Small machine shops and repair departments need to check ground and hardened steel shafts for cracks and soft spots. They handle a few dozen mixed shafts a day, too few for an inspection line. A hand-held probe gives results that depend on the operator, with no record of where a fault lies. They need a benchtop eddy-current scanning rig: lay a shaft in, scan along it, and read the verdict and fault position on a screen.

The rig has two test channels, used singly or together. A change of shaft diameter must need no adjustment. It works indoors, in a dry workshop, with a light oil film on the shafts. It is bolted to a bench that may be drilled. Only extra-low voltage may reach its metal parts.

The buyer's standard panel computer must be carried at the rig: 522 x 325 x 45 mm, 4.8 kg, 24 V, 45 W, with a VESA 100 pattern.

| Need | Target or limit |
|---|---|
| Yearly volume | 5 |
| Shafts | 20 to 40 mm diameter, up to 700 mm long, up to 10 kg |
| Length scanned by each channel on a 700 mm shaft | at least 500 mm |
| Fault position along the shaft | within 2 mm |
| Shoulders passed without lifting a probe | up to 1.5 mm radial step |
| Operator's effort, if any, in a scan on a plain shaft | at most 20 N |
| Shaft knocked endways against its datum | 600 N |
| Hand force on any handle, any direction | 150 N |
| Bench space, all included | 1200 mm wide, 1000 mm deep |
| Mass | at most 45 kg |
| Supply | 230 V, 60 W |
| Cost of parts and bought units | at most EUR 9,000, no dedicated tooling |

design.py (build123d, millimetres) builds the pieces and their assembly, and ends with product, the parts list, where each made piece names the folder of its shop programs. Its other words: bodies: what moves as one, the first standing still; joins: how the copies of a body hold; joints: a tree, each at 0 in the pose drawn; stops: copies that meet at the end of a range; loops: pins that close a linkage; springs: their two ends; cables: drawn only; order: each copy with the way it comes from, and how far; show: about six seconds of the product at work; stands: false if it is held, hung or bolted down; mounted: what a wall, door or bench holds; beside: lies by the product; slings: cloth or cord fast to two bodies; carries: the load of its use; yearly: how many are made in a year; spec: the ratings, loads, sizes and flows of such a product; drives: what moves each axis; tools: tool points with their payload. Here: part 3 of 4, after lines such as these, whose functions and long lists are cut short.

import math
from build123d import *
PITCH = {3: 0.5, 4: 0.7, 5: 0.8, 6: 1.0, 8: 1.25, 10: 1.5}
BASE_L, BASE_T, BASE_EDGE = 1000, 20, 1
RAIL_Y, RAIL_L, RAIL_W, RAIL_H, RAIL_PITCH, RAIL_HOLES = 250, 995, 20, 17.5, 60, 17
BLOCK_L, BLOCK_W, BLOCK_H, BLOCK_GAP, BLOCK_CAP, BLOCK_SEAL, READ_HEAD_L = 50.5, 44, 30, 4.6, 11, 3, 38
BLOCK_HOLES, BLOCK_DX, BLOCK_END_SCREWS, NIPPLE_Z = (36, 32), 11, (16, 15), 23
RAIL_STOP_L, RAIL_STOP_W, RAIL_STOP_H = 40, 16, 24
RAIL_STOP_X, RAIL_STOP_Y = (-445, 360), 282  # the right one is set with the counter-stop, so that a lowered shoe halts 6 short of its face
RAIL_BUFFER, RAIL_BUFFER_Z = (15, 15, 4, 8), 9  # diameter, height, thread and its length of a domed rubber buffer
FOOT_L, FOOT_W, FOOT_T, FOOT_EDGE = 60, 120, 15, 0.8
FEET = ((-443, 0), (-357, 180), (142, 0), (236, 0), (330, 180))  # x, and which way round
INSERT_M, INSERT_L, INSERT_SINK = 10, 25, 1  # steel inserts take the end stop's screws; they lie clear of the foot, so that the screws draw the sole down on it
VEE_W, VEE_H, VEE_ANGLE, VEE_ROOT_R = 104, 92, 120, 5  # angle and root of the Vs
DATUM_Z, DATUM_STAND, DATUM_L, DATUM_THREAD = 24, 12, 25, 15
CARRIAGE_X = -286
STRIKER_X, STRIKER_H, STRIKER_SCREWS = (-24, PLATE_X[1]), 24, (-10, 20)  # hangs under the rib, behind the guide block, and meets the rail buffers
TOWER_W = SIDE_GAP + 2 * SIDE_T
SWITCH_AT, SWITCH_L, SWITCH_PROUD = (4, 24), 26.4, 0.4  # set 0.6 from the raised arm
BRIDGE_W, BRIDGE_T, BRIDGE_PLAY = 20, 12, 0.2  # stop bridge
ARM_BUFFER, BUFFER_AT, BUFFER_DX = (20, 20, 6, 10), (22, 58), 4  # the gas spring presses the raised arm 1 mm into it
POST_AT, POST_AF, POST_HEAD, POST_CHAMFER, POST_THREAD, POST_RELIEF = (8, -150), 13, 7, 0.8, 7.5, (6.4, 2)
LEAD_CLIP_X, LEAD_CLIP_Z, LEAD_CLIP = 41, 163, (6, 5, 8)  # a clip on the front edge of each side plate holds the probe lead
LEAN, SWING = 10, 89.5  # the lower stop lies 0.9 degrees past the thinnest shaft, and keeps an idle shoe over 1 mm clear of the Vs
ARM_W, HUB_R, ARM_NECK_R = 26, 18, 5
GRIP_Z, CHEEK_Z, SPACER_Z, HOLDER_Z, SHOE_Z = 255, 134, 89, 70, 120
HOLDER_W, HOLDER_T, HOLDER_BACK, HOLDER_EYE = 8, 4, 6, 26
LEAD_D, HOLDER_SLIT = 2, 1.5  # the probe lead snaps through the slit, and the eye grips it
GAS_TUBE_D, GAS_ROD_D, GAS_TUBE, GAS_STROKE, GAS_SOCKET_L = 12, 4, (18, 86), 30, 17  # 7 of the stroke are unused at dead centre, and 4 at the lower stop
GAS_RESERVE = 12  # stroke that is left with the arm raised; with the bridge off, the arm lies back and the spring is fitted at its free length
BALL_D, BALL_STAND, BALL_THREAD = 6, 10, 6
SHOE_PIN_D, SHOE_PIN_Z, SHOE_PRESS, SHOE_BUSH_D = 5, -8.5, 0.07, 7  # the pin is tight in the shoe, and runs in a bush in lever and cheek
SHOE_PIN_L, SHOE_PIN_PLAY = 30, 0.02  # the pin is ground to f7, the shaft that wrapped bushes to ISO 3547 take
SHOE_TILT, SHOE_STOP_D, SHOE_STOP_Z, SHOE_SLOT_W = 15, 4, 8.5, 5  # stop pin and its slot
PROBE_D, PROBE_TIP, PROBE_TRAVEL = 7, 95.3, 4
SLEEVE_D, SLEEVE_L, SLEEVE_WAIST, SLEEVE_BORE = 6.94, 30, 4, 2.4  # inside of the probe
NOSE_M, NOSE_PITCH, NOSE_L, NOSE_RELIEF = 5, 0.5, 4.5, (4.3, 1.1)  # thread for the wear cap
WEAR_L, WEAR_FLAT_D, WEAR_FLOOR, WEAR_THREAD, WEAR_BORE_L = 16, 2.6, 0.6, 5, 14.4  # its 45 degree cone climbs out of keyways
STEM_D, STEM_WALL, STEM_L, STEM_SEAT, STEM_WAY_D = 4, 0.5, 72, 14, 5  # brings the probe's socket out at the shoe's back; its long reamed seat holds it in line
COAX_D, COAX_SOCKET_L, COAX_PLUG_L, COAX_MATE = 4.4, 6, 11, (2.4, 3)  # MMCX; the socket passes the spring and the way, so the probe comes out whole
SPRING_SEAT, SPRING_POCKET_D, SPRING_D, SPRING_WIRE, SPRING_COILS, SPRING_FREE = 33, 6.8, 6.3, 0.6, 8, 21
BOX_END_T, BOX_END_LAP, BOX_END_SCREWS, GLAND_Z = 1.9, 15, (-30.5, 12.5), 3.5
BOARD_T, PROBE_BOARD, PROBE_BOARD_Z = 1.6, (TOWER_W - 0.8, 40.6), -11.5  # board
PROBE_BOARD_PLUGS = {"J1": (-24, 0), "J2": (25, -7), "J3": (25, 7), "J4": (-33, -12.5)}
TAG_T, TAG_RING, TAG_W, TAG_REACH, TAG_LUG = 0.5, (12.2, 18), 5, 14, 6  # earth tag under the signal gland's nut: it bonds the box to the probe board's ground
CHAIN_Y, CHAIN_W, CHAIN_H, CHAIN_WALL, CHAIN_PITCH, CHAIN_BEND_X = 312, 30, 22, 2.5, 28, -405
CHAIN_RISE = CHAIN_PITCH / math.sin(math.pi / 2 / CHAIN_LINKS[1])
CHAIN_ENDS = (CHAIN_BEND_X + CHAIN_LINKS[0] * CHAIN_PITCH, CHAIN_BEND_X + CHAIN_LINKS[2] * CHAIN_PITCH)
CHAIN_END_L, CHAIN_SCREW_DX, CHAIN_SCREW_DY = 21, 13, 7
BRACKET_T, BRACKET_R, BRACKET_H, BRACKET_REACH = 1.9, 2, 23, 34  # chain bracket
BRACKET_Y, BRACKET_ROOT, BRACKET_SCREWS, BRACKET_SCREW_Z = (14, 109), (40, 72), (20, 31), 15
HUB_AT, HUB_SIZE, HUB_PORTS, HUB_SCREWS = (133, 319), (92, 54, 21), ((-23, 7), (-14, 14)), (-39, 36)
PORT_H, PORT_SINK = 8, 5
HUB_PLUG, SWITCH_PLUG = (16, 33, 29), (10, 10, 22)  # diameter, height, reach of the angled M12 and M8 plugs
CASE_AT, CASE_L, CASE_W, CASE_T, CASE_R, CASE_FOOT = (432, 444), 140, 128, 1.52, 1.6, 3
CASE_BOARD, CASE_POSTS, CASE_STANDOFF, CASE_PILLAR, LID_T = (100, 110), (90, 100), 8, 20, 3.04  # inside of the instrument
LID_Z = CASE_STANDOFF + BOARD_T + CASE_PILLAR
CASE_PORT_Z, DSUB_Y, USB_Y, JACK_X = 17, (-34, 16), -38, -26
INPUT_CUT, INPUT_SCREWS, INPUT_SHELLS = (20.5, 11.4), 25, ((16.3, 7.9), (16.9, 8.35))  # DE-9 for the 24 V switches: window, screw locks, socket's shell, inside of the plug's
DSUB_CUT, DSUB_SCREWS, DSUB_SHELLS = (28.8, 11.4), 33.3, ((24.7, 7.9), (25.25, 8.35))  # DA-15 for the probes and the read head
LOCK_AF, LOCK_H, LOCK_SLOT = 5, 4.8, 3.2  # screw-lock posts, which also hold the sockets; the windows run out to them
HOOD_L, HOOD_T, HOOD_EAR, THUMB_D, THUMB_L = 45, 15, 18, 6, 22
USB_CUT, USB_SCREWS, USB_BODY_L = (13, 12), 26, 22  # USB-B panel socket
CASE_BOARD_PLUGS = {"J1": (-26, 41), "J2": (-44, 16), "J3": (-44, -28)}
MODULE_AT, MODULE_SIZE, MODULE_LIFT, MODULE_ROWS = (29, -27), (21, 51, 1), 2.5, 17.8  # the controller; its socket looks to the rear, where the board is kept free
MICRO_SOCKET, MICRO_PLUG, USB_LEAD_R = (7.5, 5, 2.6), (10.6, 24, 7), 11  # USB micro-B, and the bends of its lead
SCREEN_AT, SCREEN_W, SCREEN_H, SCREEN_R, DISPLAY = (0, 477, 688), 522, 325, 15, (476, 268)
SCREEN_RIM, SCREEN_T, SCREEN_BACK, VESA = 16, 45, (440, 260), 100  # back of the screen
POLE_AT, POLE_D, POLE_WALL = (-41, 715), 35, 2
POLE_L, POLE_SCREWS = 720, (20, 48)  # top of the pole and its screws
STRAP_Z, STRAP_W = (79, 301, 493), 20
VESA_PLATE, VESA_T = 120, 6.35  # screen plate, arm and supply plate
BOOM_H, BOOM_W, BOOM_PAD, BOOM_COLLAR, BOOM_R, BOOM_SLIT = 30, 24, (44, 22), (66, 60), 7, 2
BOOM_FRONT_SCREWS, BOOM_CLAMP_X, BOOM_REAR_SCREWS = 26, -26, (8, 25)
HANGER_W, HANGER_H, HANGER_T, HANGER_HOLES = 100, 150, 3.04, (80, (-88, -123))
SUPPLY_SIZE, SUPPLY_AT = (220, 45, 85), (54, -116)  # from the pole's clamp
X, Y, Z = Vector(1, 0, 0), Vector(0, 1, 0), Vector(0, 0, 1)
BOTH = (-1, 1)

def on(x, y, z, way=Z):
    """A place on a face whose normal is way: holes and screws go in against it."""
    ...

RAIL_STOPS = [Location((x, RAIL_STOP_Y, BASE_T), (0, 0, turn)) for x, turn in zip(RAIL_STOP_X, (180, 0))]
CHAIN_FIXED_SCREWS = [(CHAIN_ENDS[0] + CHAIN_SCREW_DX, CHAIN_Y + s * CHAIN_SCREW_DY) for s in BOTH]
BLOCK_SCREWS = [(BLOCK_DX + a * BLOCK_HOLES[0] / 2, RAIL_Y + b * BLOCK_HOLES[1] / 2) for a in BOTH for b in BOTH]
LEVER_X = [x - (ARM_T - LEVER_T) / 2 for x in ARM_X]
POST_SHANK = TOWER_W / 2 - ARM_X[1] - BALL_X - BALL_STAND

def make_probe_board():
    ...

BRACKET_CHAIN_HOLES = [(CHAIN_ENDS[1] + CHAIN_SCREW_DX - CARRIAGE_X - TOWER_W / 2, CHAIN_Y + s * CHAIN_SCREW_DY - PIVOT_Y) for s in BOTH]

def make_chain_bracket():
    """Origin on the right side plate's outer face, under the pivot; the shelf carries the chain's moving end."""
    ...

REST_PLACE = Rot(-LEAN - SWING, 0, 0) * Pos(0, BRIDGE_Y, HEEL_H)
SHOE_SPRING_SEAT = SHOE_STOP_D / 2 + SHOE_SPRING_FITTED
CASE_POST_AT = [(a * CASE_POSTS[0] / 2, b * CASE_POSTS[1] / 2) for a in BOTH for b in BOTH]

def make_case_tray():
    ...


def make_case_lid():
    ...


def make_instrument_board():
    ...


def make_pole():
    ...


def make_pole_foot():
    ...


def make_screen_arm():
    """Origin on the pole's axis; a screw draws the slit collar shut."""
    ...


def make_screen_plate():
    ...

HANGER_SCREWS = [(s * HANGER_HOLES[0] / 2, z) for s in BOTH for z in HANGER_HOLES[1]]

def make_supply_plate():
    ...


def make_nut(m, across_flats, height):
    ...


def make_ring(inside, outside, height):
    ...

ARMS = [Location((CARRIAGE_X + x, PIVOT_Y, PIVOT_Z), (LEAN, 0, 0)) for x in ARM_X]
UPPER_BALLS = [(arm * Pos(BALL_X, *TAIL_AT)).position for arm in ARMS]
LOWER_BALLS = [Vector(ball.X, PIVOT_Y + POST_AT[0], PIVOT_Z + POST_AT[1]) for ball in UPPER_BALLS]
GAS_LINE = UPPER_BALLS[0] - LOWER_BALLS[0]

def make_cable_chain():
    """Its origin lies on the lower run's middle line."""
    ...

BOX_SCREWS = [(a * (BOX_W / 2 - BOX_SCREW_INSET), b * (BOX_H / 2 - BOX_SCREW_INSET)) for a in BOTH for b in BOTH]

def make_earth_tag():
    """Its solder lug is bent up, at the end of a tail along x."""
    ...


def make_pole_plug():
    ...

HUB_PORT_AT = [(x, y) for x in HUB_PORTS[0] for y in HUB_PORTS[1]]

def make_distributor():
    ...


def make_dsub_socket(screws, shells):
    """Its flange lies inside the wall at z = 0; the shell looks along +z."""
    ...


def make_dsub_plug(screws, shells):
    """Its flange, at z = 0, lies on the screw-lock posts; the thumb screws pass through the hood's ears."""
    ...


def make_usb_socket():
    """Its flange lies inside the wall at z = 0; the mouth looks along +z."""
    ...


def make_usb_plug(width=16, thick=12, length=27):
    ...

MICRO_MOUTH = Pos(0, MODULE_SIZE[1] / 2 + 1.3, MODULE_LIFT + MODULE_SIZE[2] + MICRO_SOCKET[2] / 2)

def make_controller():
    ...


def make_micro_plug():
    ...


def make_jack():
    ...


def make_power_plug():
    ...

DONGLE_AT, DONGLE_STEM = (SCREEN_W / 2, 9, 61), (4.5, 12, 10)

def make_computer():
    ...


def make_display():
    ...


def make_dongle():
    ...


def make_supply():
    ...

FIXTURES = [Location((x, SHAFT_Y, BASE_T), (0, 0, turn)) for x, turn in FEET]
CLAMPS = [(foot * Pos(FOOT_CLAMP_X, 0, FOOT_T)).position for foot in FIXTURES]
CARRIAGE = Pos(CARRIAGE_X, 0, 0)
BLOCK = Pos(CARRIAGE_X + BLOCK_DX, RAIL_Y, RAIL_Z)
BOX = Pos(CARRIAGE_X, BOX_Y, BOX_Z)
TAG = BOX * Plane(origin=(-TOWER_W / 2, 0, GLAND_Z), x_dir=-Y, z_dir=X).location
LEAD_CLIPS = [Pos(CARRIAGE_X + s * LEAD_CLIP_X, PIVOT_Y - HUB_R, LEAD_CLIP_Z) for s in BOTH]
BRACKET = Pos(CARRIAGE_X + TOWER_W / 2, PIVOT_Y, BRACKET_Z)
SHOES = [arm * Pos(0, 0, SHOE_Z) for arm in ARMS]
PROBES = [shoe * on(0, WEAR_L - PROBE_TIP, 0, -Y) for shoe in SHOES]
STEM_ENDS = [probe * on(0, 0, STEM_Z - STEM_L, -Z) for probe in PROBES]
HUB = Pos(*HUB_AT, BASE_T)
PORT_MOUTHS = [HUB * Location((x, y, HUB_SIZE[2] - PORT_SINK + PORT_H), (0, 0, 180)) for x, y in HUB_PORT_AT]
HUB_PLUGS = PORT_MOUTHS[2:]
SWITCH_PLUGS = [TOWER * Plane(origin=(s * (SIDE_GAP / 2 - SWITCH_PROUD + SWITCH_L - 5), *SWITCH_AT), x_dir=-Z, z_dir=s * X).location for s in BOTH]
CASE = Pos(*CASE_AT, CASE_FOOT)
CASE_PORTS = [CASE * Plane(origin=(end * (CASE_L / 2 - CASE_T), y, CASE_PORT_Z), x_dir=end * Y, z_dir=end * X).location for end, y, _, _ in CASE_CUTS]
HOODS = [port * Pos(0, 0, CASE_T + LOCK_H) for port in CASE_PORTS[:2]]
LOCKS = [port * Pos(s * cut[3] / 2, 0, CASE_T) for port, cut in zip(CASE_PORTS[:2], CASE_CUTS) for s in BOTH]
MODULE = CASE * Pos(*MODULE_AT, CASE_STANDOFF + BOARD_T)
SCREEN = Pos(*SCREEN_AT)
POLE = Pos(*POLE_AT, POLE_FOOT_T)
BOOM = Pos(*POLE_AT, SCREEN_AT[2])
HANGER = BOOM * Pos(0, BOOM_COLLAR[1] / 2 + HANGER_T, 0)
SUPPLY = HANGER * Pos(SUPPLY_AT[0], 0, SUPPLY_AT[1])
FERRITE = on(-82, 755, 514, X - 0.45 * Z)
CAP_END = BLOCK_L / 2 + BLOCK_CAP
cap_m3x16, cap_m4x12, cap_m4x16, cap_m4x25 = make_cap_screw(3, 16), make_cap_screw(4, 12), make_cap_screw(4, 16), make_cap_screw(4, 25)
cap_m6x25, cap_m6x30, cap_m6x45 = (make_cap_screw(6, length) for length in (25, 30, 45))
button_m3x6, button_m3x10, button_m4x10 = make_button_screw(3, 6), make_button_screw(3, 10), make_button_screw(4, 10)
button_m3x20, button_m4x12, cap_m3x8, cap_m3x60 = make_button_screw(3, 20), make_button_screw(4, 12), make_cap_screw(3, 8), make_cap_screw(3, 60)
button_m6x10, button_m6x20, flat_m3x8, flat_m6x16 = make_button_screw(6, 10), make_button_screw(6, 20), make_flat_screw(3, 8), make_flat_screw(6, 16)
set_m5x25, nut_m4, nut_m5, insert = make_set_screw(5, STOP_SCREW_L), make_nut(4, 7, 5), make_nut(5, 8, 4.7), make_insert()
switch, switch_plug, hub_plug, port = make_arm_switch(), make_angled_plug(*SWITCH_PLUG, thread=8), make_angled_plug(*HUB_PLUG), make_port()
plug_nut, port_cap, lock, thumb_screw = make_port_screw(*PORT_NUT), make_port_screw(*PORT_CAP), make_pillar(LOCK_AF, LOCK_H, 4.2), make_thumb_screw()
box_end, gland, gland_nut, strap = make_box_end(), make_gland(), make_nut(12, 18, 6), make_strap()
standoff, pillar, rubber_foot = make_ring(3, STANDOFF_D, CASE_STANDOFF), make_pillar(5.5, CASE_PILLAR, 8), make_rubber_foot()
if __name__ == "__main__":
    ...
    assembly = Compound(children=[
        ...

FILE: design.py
        BOX * Pos(0, 0, PROBE_BOARD_Z) * make_probe_board(),  # Probe board-1
        *[BOX * Plane.YZ.offset(x).location * box_end for x in (-TOWER_W / 2 - BOX_END_T, TOWER_W / 2)],  # Box end
        *[BOX * on(s * (TOWER_W / 2 + BOX_END_T), y, z, s * X) * button_m3x10 for s in BOTH for y, z in BOX_SCREWS],  # Box screw
        *[BOX * on(s * (TOWER_W / 2 + BOX_END_T), BOX_END_SCREWS[0], k * BOX_END_SCREWS[1], s * X) * button_m4x10 for s in BOTH for k in BOTH],  # Box mount screw
        BOX * on(-TOWER_W / 2 - BOX_END_T, 0, GLAND_Z, -X) * gland,  # Signal gland-1
        BOX * on(TOWER_W / 2 + BOX_END_T, 0, GLAND_Z, X) * gland,  # Probe gland-1
        TAG * make_earth_tag(),  # Earth tag-1
        *[place * gland_nut for place in (TAG * Pos(0, 0, TAG_T), BOX * Plane(origin=(TOWER_W / 2, 0, GLAND_Z), x_dir=Y, z_dir=-X).location)],  # Gland nut
        BRACKET * make_chain_bracket(),  # Chain bracket-1
        *[BRACKET * on(BRACKET_T, y, BRACKET_SCREW_Z, X) * button_m4x10 for y in BRACKET_SCREWS],  # Bracket screw
        Pos(0, CHAIN_Y, BASE_T + CHAIN_H / 2) * make_cable_chain(),  # Cable chain-1
        *[on(x, y, BASE_T + 3) * button_m4x10 for x, y in CHAIN_FIXED_SCREWS],  # Chain screw
        *[BRACKET * on(x, y, BRACKET_T + 3) * button_m4x12 for x, y in BRACKET_CHAIN_HOLES],  # Chain bolt
        *[BRACKET * on(x, y, 0, -Z) * nut_m4 for x, y in BRACKET_CHAIN_HOLES],  # Chain nut
        HUB * make_distributor(),  # Distributor-1
        *[HUB * Pos(x, y, HUB_SIZE[2] - PORT_SINK) * port for x, y in HUB_PORT_AT],  # Distributor port
        *[HUB * on(x, 0, HUB_SIZE[2] - 5) * cap_m4x25 for x in HUB_SCREWS],  # Distributor screw
        *[place * hub_plug for place in HUB_PLUGS],  # Distributor plug
        *[place * plug_nut for place in HUB_PLUGS],  # Plug nut
        *[place * port_cap for place in PORT_MOUTHS[:2]],  # Port cap
        CASE * make_case_tray(),  # Instrument tray-1
        *[CASE * Pos(a * (CASE_L / 2 - 12), b * (CASE_W / 2 - 12), 0) * rubber_foot for a in BOTH for b in BOTH],  # Rubber foot
        *[CASE * Pos(x, y, 0) * standoff for x, y in CASE_POST_AT],  # Standoff
        CASE * Pos(0, 0, CASE_STANDOFF) * make_instrument_board(),  # Instrument board-1
        *[CASE * Pos(x, y, CASE_STANDOFF + BOARD_T) * pillar for x, y in CASE_POST_AT],  # Pillar
        CASE * Pos(0, 0, LID_Z) * make_case_lid(),  # Instrument lid-1
        *[CASE * Pos(x, y, LID_Z + LID_T) * flat_m3x8 for x, y in CASE_POST_AT],  # Lid screw
        MODULE * make_controller(),  # Controller-1
        MODULE * MICRO_MOUTH * make_micro_plug(),  # Controller plug-1

        CASE_PORTS[0] * make_dsub_socket(INPUT_SCREWS, INPUT_SHELLS),  # Input socket-1
        CASE_PORTS[1] * make_dsub_socket(DSUB_SCREWS, DSUB_SHELLS),  # D-sub socket-1
        CASE_PORTS[2] * make_usb_socket(),  # USB socket-1
        *[place * lock for place in LOCKS],  # Screw lock
        *[CASE_PORTS[2] * Pos(s * USB_SCREWS / 2, 0, CASE_T) * button_m3x6 for s in BOTH],  # Socket screw
        HOODS[0] * make_dsub_plug(INPUT_SCREWS, INPUT_SHELLS),  # Input plug-1
        HOODS[1] * make_dsub_plug(DSUB_SCREWS, DSUB_SHELLS),  # D-sub plug-1
        *[place * Pos(0, 0, LOCK_H + HOOD_EAR) * thumb_screw for place in LOCKS],  # Thumb screw
        CASE_PORTS[2] * Pos(0, 0, 4) * make_usb_plug(),  # USB plug-1
        CASE * on(JACK_X, CASE_W / 2, CASE_PORT_Z, Y) * make_jack(),  # Power jack-1
        CASE * Plane(origin=(JACK_X, CASE_W / 2 - CASE_T, CASE_PORT_Z), x_dir=X, z_dir=-Y).location * make_nut(8, 13, 4),  # Jack nut-1
        CASE * on(JACK_X, CASE_W / 2 + 2, CASE_PORT_Z, Y) * make_power_plug(),  # Power plug-1
        Pos(*POLE_AT, 0) * make_pole_foot(),  # Pole foot-1
        POLE * make_pole(),  # Pole-1
        *[POLE * on(0, POLE_D / 2, z, Y) * button_m6x10 for z in POLE_SCREWS],  # Pole screw
        POLE * Pos(0, 0, POLE_L) * make_pole_plug(),  # Pole plug-1
        *[Pos(*POLE_AT, z) * strap for z in STRAP_Z],  # Strap
        BOOM * make_screen_arm(),  # Screen arm-1
        BOOM * on(BOOM_CLAMP_X, BOOM_COLLAR[1] / 2, 0, Y) * cap_m6x45,  # Collar screw-1
        HANGER * Plane.XZ.location * make_supply_plate(),  # Supply plate-1
        *[HANGER * on(x, 0, 0, Y) * button_m4x10 for x in BOOM_REAR_SCREWS],  # Hanger screw
        SUPPLY * make_supply(),  # Supply-1
        *[HANGER * on(x, -HANGER_T, z, -Y) * button_m4x10 for x, z in HANGER_SCREWS],  # Supply screw
        SCREEN * Plane.XZ.offset(-SCREEN_T - VESA_T).location * make_screen_plate(),  # Screen plate-1
        *[SCREEN * on(s * BOOM_FRONT_SCREWS / 2, SCREEN_T, 0, -Y) * flat_m6x16 for s in BOTH],  # Plate screw
        SCREEN * make_computer(),  # Panel computer-1
        SCREEN * make_display(),  # Display-1
        SCREEN * Pos(*DONGLE_AT) * make_dongle(),  # Dongle-1
        FERRITE * Pos(0, 0, -14) * make_ring(3.5, 11, 28),  # Ferrite sleeve-1
        *[SCREEN * on(a * VESA / 2, SCREEN_T + VESA_T, b * VESA / 2, Y) * cap_m4x12 for a in BOTH for b in BOTH],  # Screen screw
    ])


# ================= Product
def made(folder, material, finish):
    return {"folder": folder, "material": material, "finish": finish}


def unit(name, material, finish, grams, *threads):
    return {"bought": name, "material": material, "finish": finish, "grams": grams, **({"threads": list(threads)} if threads else {})}


def thread(male, d, start, end, pitch=None):
    return {"male": male, "d": d, "pitch": pitch or PITCH[d], "from": list(start), "to": list(end)}


def buffer(d, height, m, length, grams):
    return unit(f"domed rubber buffer {d} x {height}, 70 Shore A, with M{m} stud", "rubber", "black rubber", grams, thread(True, m, (0, 0, 0), (0, 0, -length)))


def each(name, first, last=None):
    return [f"{name}-{n}" for n in range(first, (last or first) + 1)]


def put(copies, way=None, travel=60):
    return {"put": [copies] if isinstance(copies, str) else copies, **({"from": list(way), "travel": travel} if way else {})}


def point(place, x=0, y=0, z=0):
    return list((place * Pos(x, y, z)).position)


def toward(place, way):
    return Vector(point(place, *way)) - place.position


ALUMINIUM, SHEET_ALUMINIUM, ACETAL, STAINLESS, TURNED_STAINLESS = "aluminium 6061-T6", "aluminium 5052-H32", "acetal (POM)", "stainless steel 304", "stainless steel 303"
HARD_STAINLESS = "stainless steel 420"
GUIDE = "linear guide block size 20 with magnetic read head, A, B and reference pulse, 5 V RS-422"
GAS_SPRING = f"gas spring 4/12, stroke {GAS_STROKE}, 50 N, oil-damped to 40 mm/s over its whole extension, with M4 angle ball joints"
DISTRIBUTOR = "sensor distributor, 4 x M12, 24 V"
COMPUTER = "touch panel computer 21.5 inch, 24 V 45 W"
M12_PLUG = "angled M12 plug, 4 poles, A-coded"
PORT_THREAD = thread(True, 12, (0, 0, 0), (0, 0, -5.5), 1)
STANDARD = {
    "ISO4762 M3x16": ["Sensor screw"], "ISO4762 M4x12": ["Screen screw"], "ISO4762 M4x16": ["Bridge screw"], "ISO4762 M4x25": ["Axle clamp screw", "Distributor screw"],
    "ISO4762 M5x16": ["Block screw", "Side screw"], "ISO4762 M5x20": ["Rail screw"], "ISO4762 M5x25": ["Arm screw"], "ISO4762 M5x30": ["Striker screw"],
    "ISO4762 M6x25": ["Support screw", "Datum screw"], "ISO4762 M6x30": ["Foot bolt", "Rail stop screw"], "ISO4762 M6x45": ["Collar screw"],
    "ISO4762 M3x60": ["Read head screw"], "ISO7380 M3x20": ["Seal screw"], "ISO7380 M3x6": ["Socket screw", "Spare screw"], "ISO7380 M3x10": ["Holder screw", "Clip screw", "Box screw"],
    "ISO7380 M4x10": ["Box mount screw", "Bracket screw", "Chain screw", "Supply screw", "Hanger screw"], "ISO7380 M4x12": ["Chain bolt"],
    "ISO7380 M6x10": ["Pole screw"], "ISO7380 M6x20": ["Grip screw"],
    "ISO10642 M3x8": ["Lid screw"], "ISO10642 M6x16": ["Plate screw"], "ISO4762 M3x8": ["Probe screw"], "ISO4026 M5x20": ["Disc screw"], "ISO4026 M5x25": ["Stop screw"],
    "ISO10511 M4": ["Chain nut"], "ISO4032 M5": ["Stop nut"], "ISO4032 M6": ["Datum nut"], "ISO4035 M8x1": ["Jack nut"], "ISO4035 M12x1.5": ["Gland nut"],
    "ISO2338 4x16": ["Support dowel", "Side dowel"], "ISO2338 4x30": ["Arm dowel", "Shoe stop pin"], "ISO7089 M6": ["Foot washer"],
    "STANDOFF M3x8": ["Standoff"], "FOOT 10x3": ["Rubber foot"], "JACK 5.5x2.1": ["Power jack"],
}
# The bridge screws take the hand's force at both stops, and are of class 12.9; stainless screws are A2-70.
FINISHES = {"Rubber foot": "black rubber", "Holder screw": "blackened steel", "Probe screw": "blackened steel", "Bridge screw": "blackened steel", "Pole screw": "blackened steel", "Power jack": "nickel"}
PIECES = {
    "Base": made("base", ALUMINIUM, "aluminium"),
    "Rule": made("rule", STAINLESS, "stainless steel"),
    "Rail stop": made("rail_stop", ALUMINIUM, "aluminium"),
    "Foot": made("foot", ALUMINIUM, "aluminium"),
    "End stop": made("end_stop", ACETAL, "white plastic"),
    "Stop disc": made("stop_disc", "steel C45", "blackened steel"),
    "V support": {**made("vee_support", ACETAL, "white plastic"), "threads": [thread(False, 6, (0, -VEE_W / 2, DATUM_Z), (0, DATUM_THREAD - VEE_W / 2, DATUM_Z))]},
    "Counter-stop": made("counter_stop", ACETAL, "white plastic"),
    "Stop pin": made("stop_pin", TURNED_STAINLESS, "stainless steel"),
    "Carriage plate": made("carriage_plate", ALUMINIUM, "aluminium"),
    "Striker": made("striker", ALUMINIUM, "aluminium"),
    "Side plate": made("side_plate", ALUMINIUM, "aluminium"),
    "Stop bridge": {**made("stop_bridge", ALUMINIUM, "aluminium"), "threads": [thread(False, 5, (x, 0, BRIDGE_T), (x, 0, 0)) for x in LEVER_X]},
    "Axle": made("axle", HARD_STAINLESS, "stainless steel"),
    "Stud post": {**made("stud_post", TURNED_STAINLESS, "stainless steel"), "threads": [thread(True, 8, (0, 0, -POST_RELIEF[1]), (0, 0, -POST_SHANK))]},
    "Box end": made("box_end", SHEET_ALUMINIUM, "aluminium"),
    "Probe board": made("probe_board", "FR4", "green plastic"),
    "Chain bracket": made("chain_bracket", STAINLESS, "stainless steel"),
    "Lever": made("lever", ALUMINIUM, "aluminium"),
    "Arm spacer": made("arm_spacer", ALUMINIUM, "aluminium"),
    "Cheek": made("cheek", ALUMINIUM, "aluminium"),
    "Cable holder": made("cable_holder", "PETG", "black plastic"),
    "Shoe": made("shoe", ACETAL, "black plastic"),
    "Shoe spring": made("shoe_spring", STAINLESS, "stainless steel"),
    "Probe sleeve": {**made("probe_sleeve", TURNED_STAINLESS, "stainless steel"), "threads": [thread(True, NOSE_M, (0, 0, NOSE_RELIEF[1]), (0, 0, NOSE_L), NOSE_PITCH)]},
    "Probe stem": made("probe_stem", STAINLESS, "stainless steel"),
    "Wear cap": {**made("wear_cap", ACETAL, "white plastic"), "threads": [thread(False, NOSE_M, (0, 0, 0), (0, 0, WEAR_THREAD), NOSE_PITCH)]},
    "Probe spring": made("probe_spring", STAINLESS, "stainless steel"),
    "Instrument tray": made("instrument_tray", SHEET_ALUMINIUM, "#3f6488 paint"),
    "Instrument lid": made("instrument_lid", SHEET_ALUMINIUM, "aluminium"),
    "Instrument board": made("instrument_board", "FR4", "green plastic"),
    "Pole": made("pole", "mild steel S235", "black paint"),
    "Pole foot": made("pole_foot", "free-cutting steel 11SMnPb30", "black paint"),
    "Screen arm": made("screen_arm", ALUMINIUM, "black anodised aluminium"),
    "Screen plate": made("screen_plate", SHEET_ALUMINIUM, "black anodised aluminium"),
    "Supply plate": made("supply_plate", SHEET_ALUMINIUM, "black anodised aluminium"),
    **{name: {"bought": size, "finish": FINISHES.get(name, "stainless steel")} for size, names in STANDARD.items() for name in names},
    "Signal gland": {"bought": "GLAND M12", "finish": "nickel"},
    "Probe gland": {"bought": "GLAND M12", "finish": "black plastic"},
    "Rail": unit("profile rail size 20 x 995 with magnetic scale and one reference mark, hardened and ground", "bearing steel 100Cr6", "steel", 2200),  # the read head passes the mark 20 mm before the left buffer
    "Guide block": unit(GUIDE, "bearing steel 100Cr6", "steel", 260, *[thread(False, 5, (x - BLOCK_DX, y - RAIL_Y, BLOCK_H), (x - BLOCK_DX, y - RAIL_Y, BLOCK_H - 6.5)) for x, y in BLOCK_SCREWS],
                        *[thread(False, 3, (a * BLOCK_L / 2, b * BLOCK_END_SCREWS[0], BLOCK_END_SCREWS[1]), (a * 12, b * BLOCK_END_SCREWS[0], BLOCK_END_SCREWS[1])) for a in BOTH for b in BOTH]),
    "Block cap": unit(GUIDE, ACETAL, "#1f8a4c plastic", 12, thread(False, 6, (BLOCK_CAP / 2, 0, NIPPLE_Z), (-BLOCK_CAP / 2, 0, NIPPLE_Z))),
    "Block seal": unit(GUIDE, "rubber NBR", "#b8302a plastic", 4),
    "Read head": unit(GUIDE, "aluminium A380", "#b3a382 paint", 80),
    "Grease nipple": unit("grease nipple M6 with dust cap", "brass C360", "#e0302a plastic", 4, thread(True, 6, (0, 0, 0), (0, 0, -9))),
    "Rail buffer": buffer(*RAIL_BUFFER, 5),
    "Arm buffer": buffer(*ARM_BUFFER, 12),
    "Stop insert": unit("threaded insert M6, M10 x 25 outside", TURNED_STAINLESS, "stainless steel", 9, thread(True, INSERT_M, (0, 0, 0), (0, 0, -INSERT_L)), thread(False, 6, (0, 0, 0), (0, 0, -INSERT_L))),
    "T-nut": unit("T-slot nut DIN 508 M6 x 8", "steel C45", "blackened steel", 9, thread(False, 6, (0, 0, 4), (0, 0, -6))),
    "Clamping lever": unit("adjustable clamping lever 45 with M6 x 25 stud", "zinc", "black paint", 38, thread(True, 6, (0, 0, 0), (0, 0, -25))),
    "Bush": unit("flanged wrapped bush 10 x 12 x 9, bronze lined with PTFE", "phosphor bronze", "bronze", 3.5),
    "Shoe bush": unit("wrapped bush 5 x 7 x 8, bronze lined with PTFE", "phosphor bronze", "bronze", 1.2),
    "Shoe pin": unit(f"ground precision pin {SHOE_PIN_D} f7 x {SHOE_PIN_L}", TURNED_STAINLESS, "stainless steel", 4.6),
    "Side shim": unit("shim ring DIN 988 10 x 16 x 0.5", STAINLESS, "stainless steel", 0.5),
    "Arm shim": unit("shim rings DIN 988 10 x 16, 1 thick in all or to suit", STAINLESS, "stainless steel", 1),
    "Rest button": unit("rest button DIN 6321-A 6 x 5, hardened and ground", "tool steel O1", "steel", 1.7),
    "Grip": unit("cylindrical handle 25 x 82 with M6 insert", "bakelite", "black plastic", 50, thread(False, 6, (0, 0, 0), (0, 0, 14))),
    "Gas spring tube": unit(GAS_SPRING, STAINLESS, "stainless steel", 36),
    "Gas spring rod": unit(GAS_SPRING, STAINLESS, "chrome", 12),
    "Ball stud": unit(GAS_SPRING, STAINLESS, "stainless steel", 2.5, thread(True, 4, (0, 0, -BALL_STAND), (0, 0, -BALL_STAND - BALL_THREAD))),
    "Probe coil": unit("sensor coil 100 uH, 95 turns at the tip of a 2.5 x 7 ferrite core, on a plastic former", "copper", "copper", 0.6),
    "Probe socket": unit("MMCX coaxial socket", "brass C360", "brass", 0.6),
    "Probe plug": unit("straight MMCX coaxial plug", "brass C360", "black plastic", 0.8),
    "Arm switch": unit("inductive proximity sensor M8 x 1, factor 1, 2 mm on aluminium, 24 V PNP", "brass C360", "nickel", 8, thread(True, 8, (0, 0, 0), (0, 0, SWITCH_L), 1)),
    "Switch plug": unit("angled M8 connector with 3 contacts, A-coded", "TPU", "black plastic", 5, thread(False, 8, (0, 0, 0), (0, 0, 5.5), 1)),
    "Reference sensor": unit("miniature diffuse photoelectric sensor, 80 mm with background suppression, 24 V PNP", "ABS", "black plastic", 6),
    "Cable clip": unit("nylon cable clip for M3", "PA6", "white plastic", 1),
    "Lead clip": unit("self-adhesive clip for a 2 mm lead", "PA6", "black plastic", 0.3),
    "Earth tag": unit("earth tag for an M12 gland, with solder lug", "brass C260", "brass", 0.8),
    "Box shell": unit("ribbed enclosure profile 45 x 41 with board guides, cut to length", "aluminium 6063-T6", "aluminium", 95,
                      *[thread(False, 3, (s * TOWER_W / 2, y, z), (s * (TOWER_W / 2 - 10), y, z)) for s in BOTH for y, z in BOX_SCREWS]),
    "Cable chain": {**unit("cable chain 25 x 18 inside, R45, 24 links with end brackets", "PA6-GF30", "black plastic", 190), "flexible": True},
    "Distributor": unit(DISTRIBUTOR, "PA6-GF30", "#ff8c14 plastic", 130),
    "Distributor port": unit(DISTRIBUTOR, "brass C360", "nickel", 6, thread(False, 12, (0, 0, PORT_H), (0, 0, PORT_H - 6), 1)),
    "Distributor plug": unit(M12_PLUG, "TPU", "black plastic", 12),
    "Plug nut": unit(M12_PLUG, "brass C360", "nickel", 6, PORT_THREAD),
    "Port cap": unit("screw cap for an M12 port", "PA6", "black plastic", 1, PORT_THREAD),
    "Pillar": unit("hexagon spacer M3 x 20, male and female", "brass C360", "nickel", 4, thread(True, 3, (0, 0, 0), (0, 0, -6)), thread(False, 3, (0, 0, CASE_PILLAR), (0, 0, CASE_PILLAR - 8))),
    "D-sub socket": unit("panel socket DA-15", "steel DC01", "nickel", 10, *[thread(False, 3, (s * DSUB_SCREWS / 2, 0, 0), (s * DSUB_SCREWS / 2, 0, -5)) for s in BOTH]),
    "Input socket": unit("panel socket DE-9", "steel DC01", "nickel", 8, *[thread(False, 3, (s * INPUT_SCREWS / 2, 0, 0), (s * INPUT_SCREWS / 2, 0, -5)) for s in BOTH]),
    "Screw lock": unit("D-sub screw-lock post M3, 4.8 high", "brass C360", "nickel", 1, thread(True, 3, (0, 0, 0), (0, 0, -6)), thread(False, 3, (0, 0, LOCK_H), (0, 0, LOCK_H - 4.2))),
    "Thumb screw": unit("thumb screw M3 for a D-sub hood", "brass C360", "nickel", 5, thread(True, 3, (0, 0, 1 - HOOD_EAR), (0, 0, -HOOD_EAR - 3.5))),
    "Controller": unit("Raspberry Pi Pico with pin headers", "FR4", "green plastic", 6),
    "Controller plug": unit("plug USB micro-B", "PVC", "black plastic", 3),
    "USB socket": unit("panel socket USB-B with 150 mm lead", "PVC", "black plastic", 8, *[thread(False, 3, (s * USB_SCREWS / 2, 0, 0), (s * USB_SCREWS / 2, 0, -5)) for s in BOTH]),
    "D-sub plug": unit("plug DA-15 with metal hood", "zinc", "nickel", 45),
    "Input plug": unit("plug DE-9 with metal hood", "zinc", "nickel", 35),
    "USB plug": unit("plug USB-B", "PVC", "#d9cdb4 plastic", 9),
    "Power plug": unit("DC plug 5.5 x 2.1", "PVC", "black plastic", 5),
    "Pole plug": unit("tube plug 35 x 2", "HDPE", "black plastic", 6),
    "Strap": unit("hook-and-loop strap 20 wide", "fabric", "black fabric", 3),
    "Supply": unit("enclosed power supply 230 V to 24 V 120 W in two isolated outputs of 4 A and 1 A, with fuse, mains switch and C14 inlet", "PC-ABS V0", "black plastic", 850,
                   *[thread(False, 4, (x - SUPPLY_AT[0], 0, z - SUPPLY_AT[1]), (x - SUPPLY_AT[0], 8, z - SUPPLY_AT[1])) for x, z in HANGER_SCREWS]),
    "Panel computer": unit(COMPUTER, "PC-ABS V0", "black plastic", 4300, *[thread(False, 4, (a * VESA / 2, SCREEN_T, b * VESA / 2), (a * VESA / 2, SCREEN_T - 10, b * VESA / 2)) for a in BOTH for b in BOTH]),
    "Display": unit(COMPUTER, "glass", "white plastic", 480),
    "Ferrite sleeve": unit("ferrite sleeve 11 x 28", "PVC", "black plastic", 9),
    "Dongle": unit("USB licence dongle", "ABS", "black plastic", 3),
}

SIDES = ("left", "right")
SLIDES = ("left V", "right V", "pin stop", "counter-stop")
SLIDE_COPIES = (["V support-1", *each("Support dowel", 3, 4)], ["V support-2", "Datum screw-1", "Datum nut-1", *each("Support dowel", 5, 6)], each("Stop pin", 1, 2),
                ["Counter-stop-1", *each("Support dowel", 7, 8)])
GUIDE_COPIES = ["Guide block-1", *each("Block cap", 1, 2), "Read head-1", *each("Block seal", 1, 2)]
BODIES = {
    "base": [],
    "carriage": [*GUIDE_COPIES, "Grease nipple-1", *each("Seal screw", 1, 2), *each("Read head screw", 1, 2),
                 "Carriage plate-1", *each("Block screw", 1, 4), *each("Side plate", 1, 2), *each("Side screw", 1, 4), "Axle-1", *each("Axle clamp screw", 1, 2),
                 *each("Side dowel", 1, 2), "Stop bridge-1", *each("Bridge screw", 1, 2), *each("Arm buffer", 1, 2), *each("Stop screw", 1, 2), *each("Stop nut", 1, 2),
                 *each("Ball stud", 3, 4), *each("Stud post", 1, 2), *each("Spare screw", 1, 3), *each("Arm switch", 1, 2), *each("Switch plug", 1, 2),
                 "Reference sensor-1", "Sensor screw-1", "Cable clip-1", "Clip screw-1", "Box shell-1", "Probe board-1", *each("Box end", 1, 2), *each("Box screw", 1, 8),
                 *each("Box mount screw", 1, 4), "Signal gland-1", "Probe gland-1", *each("Gland nut", 1, 2), "Chain bracket-1", *each("Bracket screw", 1, 2),
                 *each("Chain bolt", 1, 2), *each("Chain nut", 1, 2), "Striker-1", *each("Striker screw", 1, 2), *each("Side shim", 1, 2), "Arm shim-1", *each("Lead clip", 1, 2), "Earth tag-1"],
    "scan stop": ["Rail stop-2", "Rail stop screw-2", "Rail buffer-2", "T-nut-7"],
}
# The scan stop is moved by as much as the counter-stop: the scan ends at 557 as both stand, and is longest with the scan stop fully out.
COUNTER_OUT = BASE_L / 2 - FOOT_L / 2 - FEET[-1][0]
SCAN_OUT = 100  # keeps the scan stop and its T-nut whole in the slot
SCAN_ENDS = [x - s * (RAIL_STOP_L / 2 + RAIL_BUFFER[1]) - CARRIAGE_X - face for s, x, face in zip(BOTH, RAIL_STOP_X, STRIKER_X)]
CARRIAGE_RANGE = [SCAN_ENDS[0], SCAN_ENDS[1] + SCAN_OUT]
JOINTS = [{"name": "scan", "type": "slide", "on": "base", "moves": "carriage", "at": point(BLOCK, z=RAIL_H / 2), "axis": [1, 0, 0], "range": CARRIAGE_RANGE, "after": {"scan stop": SCAN_OUT}},
          {"name": "scan stop", "type": "slide", "on": "base", "moves": "scan stop", "at": point(RAIL_STOPS[1]), "axis": [1, 0, 0], "range": [-SCAN_ENDS[1], SCAN_OUT],
           "holds_by": ["T-nut-7", "Base-1"], "comes_out": True}]
STOPS = [{"joint": "scan", "at": at, "between": ["Striker-1", copy]} for at, copy in zip(CARRIAGE_RANGE, each("Rail buffer", 1, 2))]
JOINS, LOOPS, SPRINGS = [], [], []
for n, side in enumerate(SIDES, 1):
    arm, shoe, probe = ARMS[n - 1], SHOES[n - 1], PROBES[n - 1]
    BODIES[f"{side} arm"] = [*(f"{name}-{n}" for name in ("Lever", "Rest button", "Arm spacer", "Cheek", "Shoe stop pin", "Grip", "Grip screw", "Cable holder", "Holder screw", "Ball stud")),
                             *(copy for name in ("Bush", "Shoe bush", "Arm screw", "Arm dowel") for copy in each(name, 2 * n - 1, 2 * n))]
    BODIES[f"{side} shoe"] = [f"{name}-{n}" for name in ("Shoe", "Shoe pin", "Shoe spring", "Probe screw", "Probe spring")]
    BODIES[f"{side} probe"] = [f"{name}-{n}" for name in ("Probe sleeve", "Probe coil", "Wear cap", "Probe stem", "Probe socket", "Probe plug")]
    BODIES[f"{side} gas tube"] = [f"Gas spring tube-{n}"]
    BODIES[f"{side} gas rod"] = [f"Gas spring rod-{n}"]
    JOINTS += [
        # The gas spring passes dead centre at 38 degrees: it holds the arm up against its buffer, or the shoe down on the shaft. Either way it extends, so its damping lets the arm arrive gently.
        {"name": f"{side} arm", "type": "hinge", "on": "carriage", "moves": f"{side} arm", "at": point(arm), "axis": [1, 0, 0], "range": [0, SWING],
         "holds_by": [f"Gas spring tube-{n}", f"Gas spring rod-{n}"]},
        {"name": f"{side} shoe", "type": "hinge", "on": f"{side} arm", "moves": f"{side} shoe", "at": point(shoe, z=SHOE_PIN_Z), "axis": [-1, 0, 0], "range": [0, SHOE_TILT]},
        {"name": f"{side} probe", "type": "slide", "on": f"{side} shoe", "moves": f"{side} probe", "at": point(probe), "axis": list(toward(probe, -Z)), "range": [0, PROBE_TRAVEL]},
        {"name": f"{side} gas ball", "type": "hinge", "on": f"{side} arm", "moves": f"{side} gas tube", "at": list(UPPER_BALLS[n - 1]), "axis": [1, 0, 0]},
        {"name": f"{side} gas stroke", "type": "slide", "on": f"{side} gas tube", "moves": f"{side} gas rod", "at": list(LOWER_BALLS[n - 1]), "axis": list(GAS_LINE.normalized()), "range": [-GAS_RESERVE, GAS_STROKE - GAS_RESERVE]},
    ]
    LOOPS.append({"between": [f"{side} gas rod", "carriage"], "at": list(LOWER_BALLS[n - 1]), "axis": [1, 0, 0]})
    STOPS += [{"joint": f"{side} arm", "at": 0, "between": [f"Arm spacer-{n}", f"Arm buffer-{n}"]}, {"joint": f"{side} arm", "at": SWING, "between": [f"Rest button-{n}", f"Stop screw-{n}"]},
              *({"joint": f"{side} shoe", "at": at, "between": [f"Shoe-{n}", f"Shoe stop pin-{n}"]} for at in (0, SHOE_TILT)),
              *({"joint": f"{side} probe", "at": at, "between": [f"Probe sleeve-{n}", f"Probe screw-{n}"]} for at in (0, PROBE_TRAVEL))]
    SPRINGS += [{"copy": f"Probe spring-{n}", "from": [f"{side} shoe", point(shoe, y=-SPRING_SEAT)], "to": [f"{side} probe", point(probe, z=-SLEEVE_L)]},
                {"copy": f"Shoe spring-{n}", "from": [f"{side} shoe", point(shoe, 0, -SHOE_SPRING_SEAT, SHOE_STOP_Z)], "to": [f"{side} arm", point(shoe, 0, -SHOE_STOP_D / 2, SHOE_STOP_Z)]}]
    JOINS += [*([f"{bush}-{2 * n - k}", f"{plate}-{n}", "press"] for bush in ("Bush", "Shoe bush") for k, plate in enumerate(("Cheek", "Lever"))),
              *([pin, f"Lever-{n}", "press"] for pin in (*each("Arm dowel", 2 * n - 1, 2 * n), f"Shoe stop pin-{n}", f"Rest button-{n}")), [f"Shoe pin-{n}", f"Shoe-{n}", "press"],
              *([f"Probe {a}-{n}", f"Probe {b}-{n}", "glue"] for a, b in (("coil", "sleeve"), ("stem", "sleeve"), ("socket", "stem"))),
              [f"Probe plug-{n}", f"Probe socket-{n}", "press"],  # it clicks in by a spring ring
              [f"Side dowel-{n}", "Carriage plate-1", "press"], [f"Side plate-{n}", "Axle-1", "clamp"], [f"Lead clip-{n}", f"Side plate-{n}", "glue"],
              [f"Arm switch-{n}", f"Side plate-{n}", "glue"]]  # thread locker keeps the switch's gap

# Each fixture slides until it meets its neighbour; the last one comes out at the end of the slot.
SLIDE_RANGES = ([-26, 439], [-439, 14.9], [-414.9, 34], [-434, COUNTER_OUT])
SLIDE_AFTER = ({}, {}, {"after": {"right V": -400}}, {"after": {"right V": -400, "pin stop": -400}, "comes_out": True})
for n, (slide, copies, limits) in enumerate(zip(SLIDES, SLIDE_COPIES, SLIDE_RANGES), 1):
    BODIES[slide] = [f"Foot-{n + 1}", f"T-nut-{n + 1}", f"Clamping lever-{n}", *each("Support screw", 2 * n + 1, 2 * n + 2), *copies]
    JOINTS.append({"name": slide, "type": "slide", "on": "base", "moves": slide, "at": point(FIXTURES[n]), "axis": [1, 0, 0], "range": limits,
                   "holds_by": [f"T-nut-{n + 1}", "Base-1"], **SLIDE_AFTER[n - 1]})
JOINS += [
    ["Rule-1", "Base-1", "glue"], ["Display-1", "Panel computer-1", "glue"], ["Screen arm-1", "Pole-1", "clamp"],
    ["Pole plug-1", "Pole-1", "press"],
    ["Dongle-1", "Panel computer-1", "press"],  # plugged in, and held by the socket's springs
    *([f"{name} plug-1", f"{name} {mate}-1", "press"] for name, mate in (("USB", "socket"), ("Power", "jack"))),  # plugged in likewise
    ["Controller plug-1", "Controller-1", "press"],  # plugged in likewise
    ["Controller-1", "Instrument board-1", "solder"],
    *([f"Support dowel-{2 * k + n}", f"Foot-{foot}", "press"] for k, foot in enumerate((1, 2, 3, 5)) for n in (1, 2)),
    *([copy, "Instrument tray-1", "press"] for copy in each("Standoff", 1, 4)),  # self-clinching: the sheet flows into a groove under the head
    *([copy, "Instrument tray-1", "glue"] for copy in each("Rubber foot", 1, 4)), *([copy, "Pole-1", "tie"] for copy in each("Strap", 1, 3)),
]


def cable(d, finish, *stations):
    """Stations are (body, point) or (body, point, way); without a way the cable heads from the station before to the next."""
    points = [Vector(*station[1]) for station in stations]
    ways = [Vector(*station[2]) if len(station) > 2 else (points[i + 1] - points[i]).normalized() + (points[i] - points[i - 1]).normalized() for i, station in enumerate(stations)]
    return {"d": d, "finish": finish, "through": [[station[0], list(at), list(way.normalized())] for station, at, way in zip(stations, points, ways)]}


def riding(x, y, z, *way):
    return ("carriage", point(CARRIAGE, x, y, z), *way)


def fixed(x, y, z, *way):
    return ("base", (x, y, z), *way)


def held(body, place, at, *way):
    return (body, point(place, *at), *(toward(place, w) for w in way))


def plug_tail(body, place, size, way):
    return held(body, place, (size[2], 0, size[1] - 0.48 * size[0]), way)


def through_chain(lane):
    y, low = CHAIN_Y + lane, BASE_T + CHAIN_H / 2
    return [("carriage", (CHAIN_ENDS[1] + CHAIN_END_L + 2, y, low + CHAIN_RISE), -X), fixed(CHAIN_BEND_X, y, low + CHAIN_RISE, -X),
            fixed(CHAIN_BEND_X - CHAIN_RISE / 2, y, low + CHAIN_RISE / 2, -Z), fixed(CHAIN_BEND_X, y, low, X), fixed(CHAIN_ENDS[0] + CHAIN_END_L + 2, y, low, X)]


def coil_wire(n, s):
    """One end of a coil's winding, through sleeve and stem to the socket."""
    return cable(0.6, "copper", held(f"{SIDES[n]} probe", PROBES[n], (0, 0.4 * s, 0), -Z), held(f"{SIDES[n]} probe", STEM_ENDS[n], (0, 0.4 * s, -4), Z))


def probe_lead(n, behind, down, beyond):
    """The coaxial lead from a probe's plug to the probe board; a two-hole insert in the gland grips both."""
    side, s = SIDES[n], BOTH[n]
    return cable(LEAD_D, "black rubber", held(f"{side} probe", STEM_ENDS[n], (0, 0, COAX_SOCKET_L + COAX_PLUG_L), Z), *(held(f"{side} arm", ARMS[n], at) for at in behind),
                 *(held(f"{side} arm", ARMS[n], (s * HOLDER_EYE, -ARM_W / 2, HOLDER_Z + k * HOLDER_W), -Z) for k in (1, -1)),
                 *(riding(*at) for at in down), *(held("carriage", LEAD_CLIPS[n], (0, -LEAD_CLIP[1] / 2, k * LEAD_CLIP[2] / 2), -Z) for k in (1, -1)),
                 *(riding(*at) for at in beyond), *(held("carriage", BOX, (TOWER_W / 2 + x, s * 1.3, GLAND_Z), -X) for x in (26, -8)),
                 held("carriage", BOX, (*PROBE_BOARD_PLUGS[f"J{n + 2}"], PROBE_BOARD_Z + BOARD_T), -Z))


def hood_tail(n, lane):
    return held("base", HOODS[n], (-lane, 0, HOOD_L), -Z)


def on_instrument_board(plug):
    return held("base", CASE, (*CASE_BOARD_PLUGS[plug], CASE_STANDOFF + BOARD_T), -Z)


def usb_lead():
    """From the controller's plug in a U over the board, and back into the panel socket."""
    x, y, r, z = MODULE_AT[0], MODULE_AT[1] + MICRO_MOUTH.position.Y + MICRO_PLUG[1], USB_LEAD_R, CASE_PORT_Z + 3
    return cable(3.5, "black rubber", held("base", MODULE * MICRO_MOUTH, (0, MICRO_PLUG[1], 0), Y), held("base", CASE, (x - r, y + r, z - 1), -X), held("base", CASE, (x - 2 * r, y, z), -Y),
                 held("base", CASE, (x - 2 * r, USB_Y + r, z), -Y), held("base", CASE, (x - r, USB_Y, z), X), held("base", CASE_PORTS[2], (0, 0, -USB_BODY_L), Z))


def down_the_pole(lane):
    return [fixed(POLE_AT[0] + lane, POLE_AT[1] + POLE_D / 2 + 4, z, -Z) for z in (STRAP_Z[2] + STRAP_W / 2, STRAP_Z[1], STRAP_Z[0] - STRAP_W / 2)]


# 230 V: a standard cord ends at the supply's C14 inlet, behind its fuse and switch. Its case is plastic and its output SELV, so no metal of the rig can become live.
# 24 V, 4 A from the supply's first output: 2 A to the panel computer.
# 24 V, 1 A from its second output, which is isolated from the first: 0.3 A through the DC plug, a 1 A fuse and a diode to the instrument board.
# Ground: the measuring ground meets the computer's in the USB lead only. It is bonded to the instrument's tray by one plated mounting hole and its standoff, and to box, tower, rail and base by the green lead and the earth tag.
# 24 V, 40 mA from the instrument: both arm switches (trunk, distributor, chain) and the reference sensor (chain); their outputs come back to three optocouplers.
# 12 V, 60 mA from the instrument's regulator: coil driver, and the probe board through the grey cable, which also carries the drive and both bridge signals.
# 5 V, 200 mA from the instrument's converter: controller, a 3.3 V regulator for the inputs, and the read head through its own cable, whose three RS-422 pairs (A, B and the reference pulse that zeroes the scale) end at a line receiver.
# Each probe coil is one arm of a 47 ohm bridge on the probe board, reached by its own coaxial lead, which unplugs behind the shoe. USB links instrument and computer; the white lead is the touch glass's.
CABLES = [
    *(coil_wire(n, s) for n in (0, 1) for s in BOTH),
    probe_lead(0, [(-8, 38, 119), (-21, 32, 110), (-26, 4, 97)], [(-50, 205, 255), (-48, 199, 205)],
               [(-48, 200, 140), (-50, 218, 134), (-50, 230, 155), (-51, 238, 180), (-30, 268, 185), (20, 276, 192), (66, 276, 186), (83, 276, 168)]),
    probe_lead(1, [(11, 40, 121), (36, 39, 119), (45, 20, 106), (31, -4, 92)], [(50, 205, 255), (47, 199, 205)], [(47, 200, 140), (54, 232, 130), (76, 266, 134), (85, 278, 149)]),
    cable(1.6, "green rubber", held("carriage", TAG, (TAG_REACH, 0, TAG_LUG), Z), held("carriage", BOX, (*PROBE_BOARD_PLUGS["J4"], PROBE_BOARD_Z + BOARD_T), -Z)),

    cable(6, "light grey rubber", held("carriage", BOX, (*PROBE_BOARD_PLUGS["J1"], GLAND_Z - 2), -X), held("carriage", BOX, (-TOWER_W / 2 + 8, 0, GLAND_Z), -X),
          held("carriage", BOX, (-TOWER_W / 2 - 24, 0, GLAND_Z), -X), riding(-89, 278, 134, -Z), riding(-58, 280, 92), riding(-8, 280, 81), riding(42, 281, 80), riding(69, 292, 101, Z),
          *through_chain(-9), fixed(50, 322, 27), fixed(85, 356, 24), fixed(150, 385, 20), fixed(240, 450, 12), hood_tail(1, -2.5)),
    cable(3.5, "dark grey rubber", plug_tail("carriage", SWITCH_PLUGS[0], SWITCH_PLUG, X), riding(-60, 228, 195), riding(-55, 244, 145), riding(-47, 266, 100), riding(-10, 273, 76),
          riding(42, 276, 75), riding(63, 298, 102, Z), *through_chain(-3.8), fixed(52, 306, 29), fixed(73, 305, 50), fixed(75, 305, 78), fixed(90, 305, 82), plug_tail("base", HUB_PLUGS[0], HUB_PLUG, -X)),
    cable(3.5, "dark grey rubber", plug_tail("carriage", SWITCH_PLUGS[1], SWITCH_PLUG, X), riding(63, 226, 200), riding(70, 244, 156), riding(68, 276, 128), riding(60, 304, 122),
          *through_chain(0), fixed(56, 318, 29), fixed(77, 328, 50), fixed(78, 333, 76), fixed(92, 333, 80), plug_tail("base", HUB_PLUGS[1], HUB_PLUG, -X)),
    cable(4, "black rubber", held("carriage", BLOCK, (-CAP_END - READ_HEAD_L / 2, 0.5 - BLOCK_W / 2, 23), -Y), riding(-34, 204, 41), riding(2, 192, 36), riding(50, 192, 43), riding(67, 220, 84),
          riding(68, 274, 114), riding(62, 308, 120), *through_chain(4.2), fixed(45, 330, 26), fixed(80, 362, 24), fixed(145, 392, 17), fixed(236, 456, 10), hood_tail(1, 3)),
    cable(3.2, "white rubber", riding(7.5, 195.2, 57.7, (0.94, 0, 0.34)), riding(28, 195.2, 65.2, (0.94, 0, 0.34)), riding(52, 198, 80), riding(61, 222, 106), riding(62, 276, 122), riding(58, 312, 123),
          *through_chain(8.6), fixed(42, 334, 25), fixed(76, 366, 23), fixed(160, 380, 20), fixed(250, 410, 16), hood_tail(0, 3)),
    cable(6, "grey rubber", held("base", HUB, (HUB_SIZE[0] / 2, 0, 11), X), fixed(218, 330, 48), fixed(256, 372, 32), hood_tail(0, -2)),
    cable(4.5, "black rubber", held("base", SUPPLY, (-44, 10, -SUPPLY_SIZE[2] / 2), -Z), *down_the_pole(3), fixed(-14, 730, 30), fixed(-2, 708, 12), fixed(30, 690, 32), fixed(86, 650, 16), fixed(104, 590, 3),
          fixed(200, 550, 3), fixed(340, 575, 8), fixed(396, 566, 18), held("base", CASE, (JACK_X, CASE_W / 2 + 28, CASE_PORT_Z), -Y)),
    cable(4, "black rubber", held("base", SCREEN, (-60, SCREEN_T, -90), Y), fixed(-64, 640, 560), fixed(-68, 720, 535), fixed(-54, 736, 522), *down_the_pole(-3), fixed(-20, 738, 26), fixed(-4, 716, 8),
          fixed(28, 698, 28), fixed(90, 658, 12), fixed(150, 612, 3), fixed(420, 600, 3), fixed(540, 540, 3), fixed(553, 436, 14), held("base", CASE_PORTS[2], (0, 0, 31), -Z)),
    cable(3.4, "black rubber", held("base", SUPPLY, (-60, 20, -SUPPLY_SIZE[2] / 2), -Z), fixed(-52, 761, 509), held("base", FERRITE, (0, 0, 16), -Z), held("base", FERRITE, (0, 0, -16), -Z),
          fixed(-128, 730, 536), fixed(-130, 590, 575), held("base", SCREEN, (-130, SCREEN_T, -95), -Y)),
    cable(3.5, "white rubber", held("base", SCREEN, (SCREEN_W / 2, 9, -62), X), fixed(273, 500, 622), fixed(240, 530, 600), fixed(0, 540, 565), fixed(-110, 535, 522), fixed(-140, 525, 506),
          fixed(-166, 512, 526), held("base", SCREEN, (-170, 31, -SCREEN_BACK[1] / 2 + 8), Z)),
    *(cable(2, "grey rubber", held("base", CASE_PORTS[n], (0, 0, -10), -Z), on_instrument_board(plug)) for n, plug in enumerate(("J3", "J2"))),
    usb_lead(),
    cable(2, "red rubber", held("base", CASE, (JACK_X, CASE_W / 2 - 13, CASE_PORT_Z), -Y), on_instrument_board("J1")),
]


def arm_steps(n):
    arm = ARMS[n - 1]
    front, along = toward(arm, -Y), toward(arm, Z)
    return [
        {"group": f"probe {n}", "steps": [put(f"Probe sleeve-{n}"), put(f"Probe coil-{n}", front, 15), put(f"Probe stem-{n}", -front, STEM_SEAT + 4), put(f"Probe socket-{n}", -front, 10), put(f"Wear cap-{n}", front, 20)]},
        {"group": f"shoe {n}", "steps": [put(f"Shoe-{n}"), put(f"Shoe pin-{n}", X, 25), put(f"Shoe spring-{n}", -front, 35)]},
        {"group": f"cheek {n}", "steps": [put(f"Cheek-{n}"), put([f"Bush-{2 * n}", f"Shoe bush-{2 * n}"], X, 15)]},
        {"group": f"arm {n}", "steps": [
            put(f"Lever-{n}"), put(f"Rest button-{n}", toward(arm * REST_PLACE, Z), 10), put([f"Bush-{2 * n - 1}", f"Shoe bush-{2 * n - 1}"], -X, 15), put([*each("Arm dowel", 2 * n - 1, 2 * n), f"Shoe stop pin-{n}"], X, 20),
            put(f"Arm spacer-{n}", X, 30), put(f"@shoe {n}", X, 30), put(f"@cheek {n}", X, 20), put(each("Arm screw", 2 * n - 1, 2 * n), X, 35),
            put(f"Probe spring-{n}", front, 70), put(f"@probe {n}", front, 125), put(f"Probe screw-{n}", along, 20), put(f"Probe plug-{n}", -front, 10),
            put(f"Grip-{n}", BOTH[n - 1] * X, 20), put(f"Grip screw-{n}", -BOTH[n - 1] * X, 30), put(f"Cable holder-{n}", front, 15), put(f"Holder screw-{n}", front, 15)]},
    ]


def gas_spring(n):
    return [f"Gas spring tube-{n}", f"Gas spring rod-{n}", f"Ball stud-{n}", f"Ball stud-{n + 2}"]


def fixture_steps(n, dowels, *on_top):
    """Foot n takes its support from above and its screws from below."""
    return {"group": f"fixture {n}", "steps": [put(f"Foot-{n}"), *([put(each("Support dowel", dowels, dowels + 1), Z, 20)] if dowels else []),
                                               on_top[0], put(each("Support screw", 2 * n - 1, 2 * n), -Z, 30), *on_top[1:]]}


ORDER = [
    put("Base-1"), put("Rule-1", Z, 10), put("Rail-1", Z, 30), put(each("Rail screw", 1, RAIL_HOLES), Z, 40),
    put(GUIDE_COPIES, -X, 290), put(each("Read head screw", 1, 2), -X, 70), put([*each("Seal screw", 1, 2), "Grease nipple-1"], X, 25),
    *(put(f"T-nut-{n}", s * X, BASE_L / 2 + 20 - abs(x)) for n, s, x in zip((6, 7), BOTH, RAIL_STOP_X)),
    put(each("Rail stop", 1, 2), Z), put(each("Rail stop screw", 1, 2), Z), put("Rail buffer-1", X, 15), put("Rail buffer-2", -X, 15),
    {"group": "tower", "steps": [put("Carriage plate-1"), put(each("Side dowel", 1, 2), Z, 15), put(each("Side plate", 1, 2), Z, 20), put(each("Side screw", 1, 4), -Z, 25), put(each("Stud post", 1, 2), X, 20),
                                 put("Striker-1", -Z, 20), put(each("Striker screw", 1, 2), -Z, 40),
                                 put(["Reference sensor-1", "Cable clip-1", *each("Lead clip", 1, 2)], -Y, 20), put(["Sensor screw-1", "Clip screw-1", *each("Spare screw", 1, 3)], -Y, 25)]},
    put("@tower", Z, 40), put(each("Block screw", 1, 4), Z, 30),
    *arm_steps(1), *arm_steps(2),
    {"group": "sprung arm", "steps": [put("@arm 2"), put(gas_spring(2), X, 20)]},
    {"put": ["@sprung arm"], "path": [[-BALL_THREAD - 0.5, 0, 0], [0, -130, 0]]}, put("@arm 1", -Y, 130),
    put([*each("Side shim", 1, 2), "Arm shim-1"], -Y, 40),  # the middle pack is chosen by feeler gauge
    put("Axle-1", X, 95), put(each("Axle clamp screw", 1, 2), -Y, 35),  # the axle takes up one shim and arm after the other, and is pushed home flush with both plates
    {"put": gas_spring(1), "path": [[BALL_THREAD + 0.5, 0, 0], [0, -90, 0]]},  # with no bridge behind it, the arm lies back until the spring fits unloaded
    {"group": "bridge", "steps": [put("Stop bridge-1"), put(each("Stop screw", 1, 2), Z, 30), put(each("Stop nut", 1, 2), Z, 15), put(each("Arm buffer", 1, 2), -Y, 15)]},
    put("@bridge", Z, 50), put(each("Bridge screw", 1, 2), Z, 25),
    put("Arm switch-1", -X, 20), put("Arm switch-2", X, 20), put("Switch plug-1", -X, 15), put("Switch plug-2", X, 15),
    {"group": "left end", "steps": [put("Box end-1"), put("Signal gland-1", -X, 15), put("Earth tag-1", X, 15), put("Gland nut-1", X, 15)]},
    {"group": "right end", "steps": [put("Box end-2"), put("Probe gland-1", X, 15), put("Gland nut-2", -X, 15)]},
    {"group": "box", "steps": [put("Box shell-1"), put("Probe board-1", X, 95), put("@left end", -X, 20), put(each("Box screw", 1, 4), -X, 15), put("@right end", X, 20), put(each("Box screw", 5, 8), X, 15)]},
    put("Chain bracket-1", X, 50), put(each("Bracket screw", 1, 2), X, 15),
    put("Cable chain-1", Y, 70), put(each("Chain screw", 1, 2), Z, 20), put(each("Chain bolt", 1, 2), Z, 20), put(each("Chain nut", 1, 2), -Z, 15),
    put("@box", Y, 90), put(each("Box mount screw", 1, 2), -X, 15), put(each("Box mount screw", 3, 4), X, 15),
    put(["Distributor-1", *each("Distributor port", 1, 4)], Z, 40), put(each("Distributor screw", 1, 2), Z, 35), put([*each("Distributor plug", 1, 2), *each("Plug nut", 1, 2), *each("Port cap", 1, 2)], Z, 20),
    *(put(f"T-nut-{n}", X, BASE_L / 2 + 20 - CLAMPS[n - 1].X) for n in range(1, 6)),
    {"group": "end stop", "steps": [put("End stop-1"), put(each("Stop insert", 1, 2), -Z, 30)]},
    fixture_steps(1, 1, put("@end stop", Z, 20), put("Stop disc-1", X, 30), put("Disc screw-1", -Y, 30)),
    fixture_steps(2, 3, put("V support-1", Z, 20)),
    fixture_steps(3, 5, put("V support-2", Z, 20), put("Datum nut-1", -Y, 10), put("Datum screw-1", -Y, 25)), fixture_steps(4, 0, put(each("Stop pin", 1, 2), Z, 20)),
    fixture_steps(5, 7, put("Counter-stop-1", Z, 20)),
    *(put(f"@fixture {n}", Z, 40) for n in range(1, 6)),
    put("Foot washer-1", Z, 20), put("Foot bolt-1", Z, 40), put(each("Clamping lever", 1, 4), Z, 35),
    {"group": "instrument", "steps": [
        put("Instrument tray-1"), put(each("Standoff", 1, 4), -Z, 15), put(each("Rubber foot", 1, 4), -Z, 10),
        put(["Input socket-1", "D-sub socket-1"], X, 15), put(each("Screw lock", 1, 4), -X, 15), put("Instrument board-1", Z, 40), put("Controller-1", Z, 30),
        {"put": ["USB socket-1"], "path": [[-5, 0, 0], [0, 0, 30]]}, put(each("Socket screw", 1, 2), X, 15), put("Controller plug-1", Y, 8),
        put("Power jack-1", Y, 20), {"put": ["Jack nut-1"], "path": [[0, -12, 0], [0, 0, 30]]}, put(each("Pillar", 1, 4), Z, 40), put("Instrument lid-1", Z, 20), put(each("Lid screw", 1, 4), Z, 15)]},
    put("@instrument", Z), put(["Input plug-1", "D-sub plug-1"], -X, 15), put(each("Thumb screw", 1, 4), -X, 25), put("USB plug-1", X, 15), put("Power plug-1", Y, 15),
    put("Pole foot-1", Z), put("Pole-1", Z, 70), put(each("Pole screw", 1, 2), Y, 15),
    {"group": "screen arm", "steps": [put("Screen arm-1"), put("Screen plate-1", -Y, 20), put(each("Plate screw", 1, 2), -Y, 25)]},
    {"group": "supply", "steps": [put("Supply plate-1"), put("Supply-1", Y, 20), put(each("Supply screw", 1, 4), -Y, 15)]},
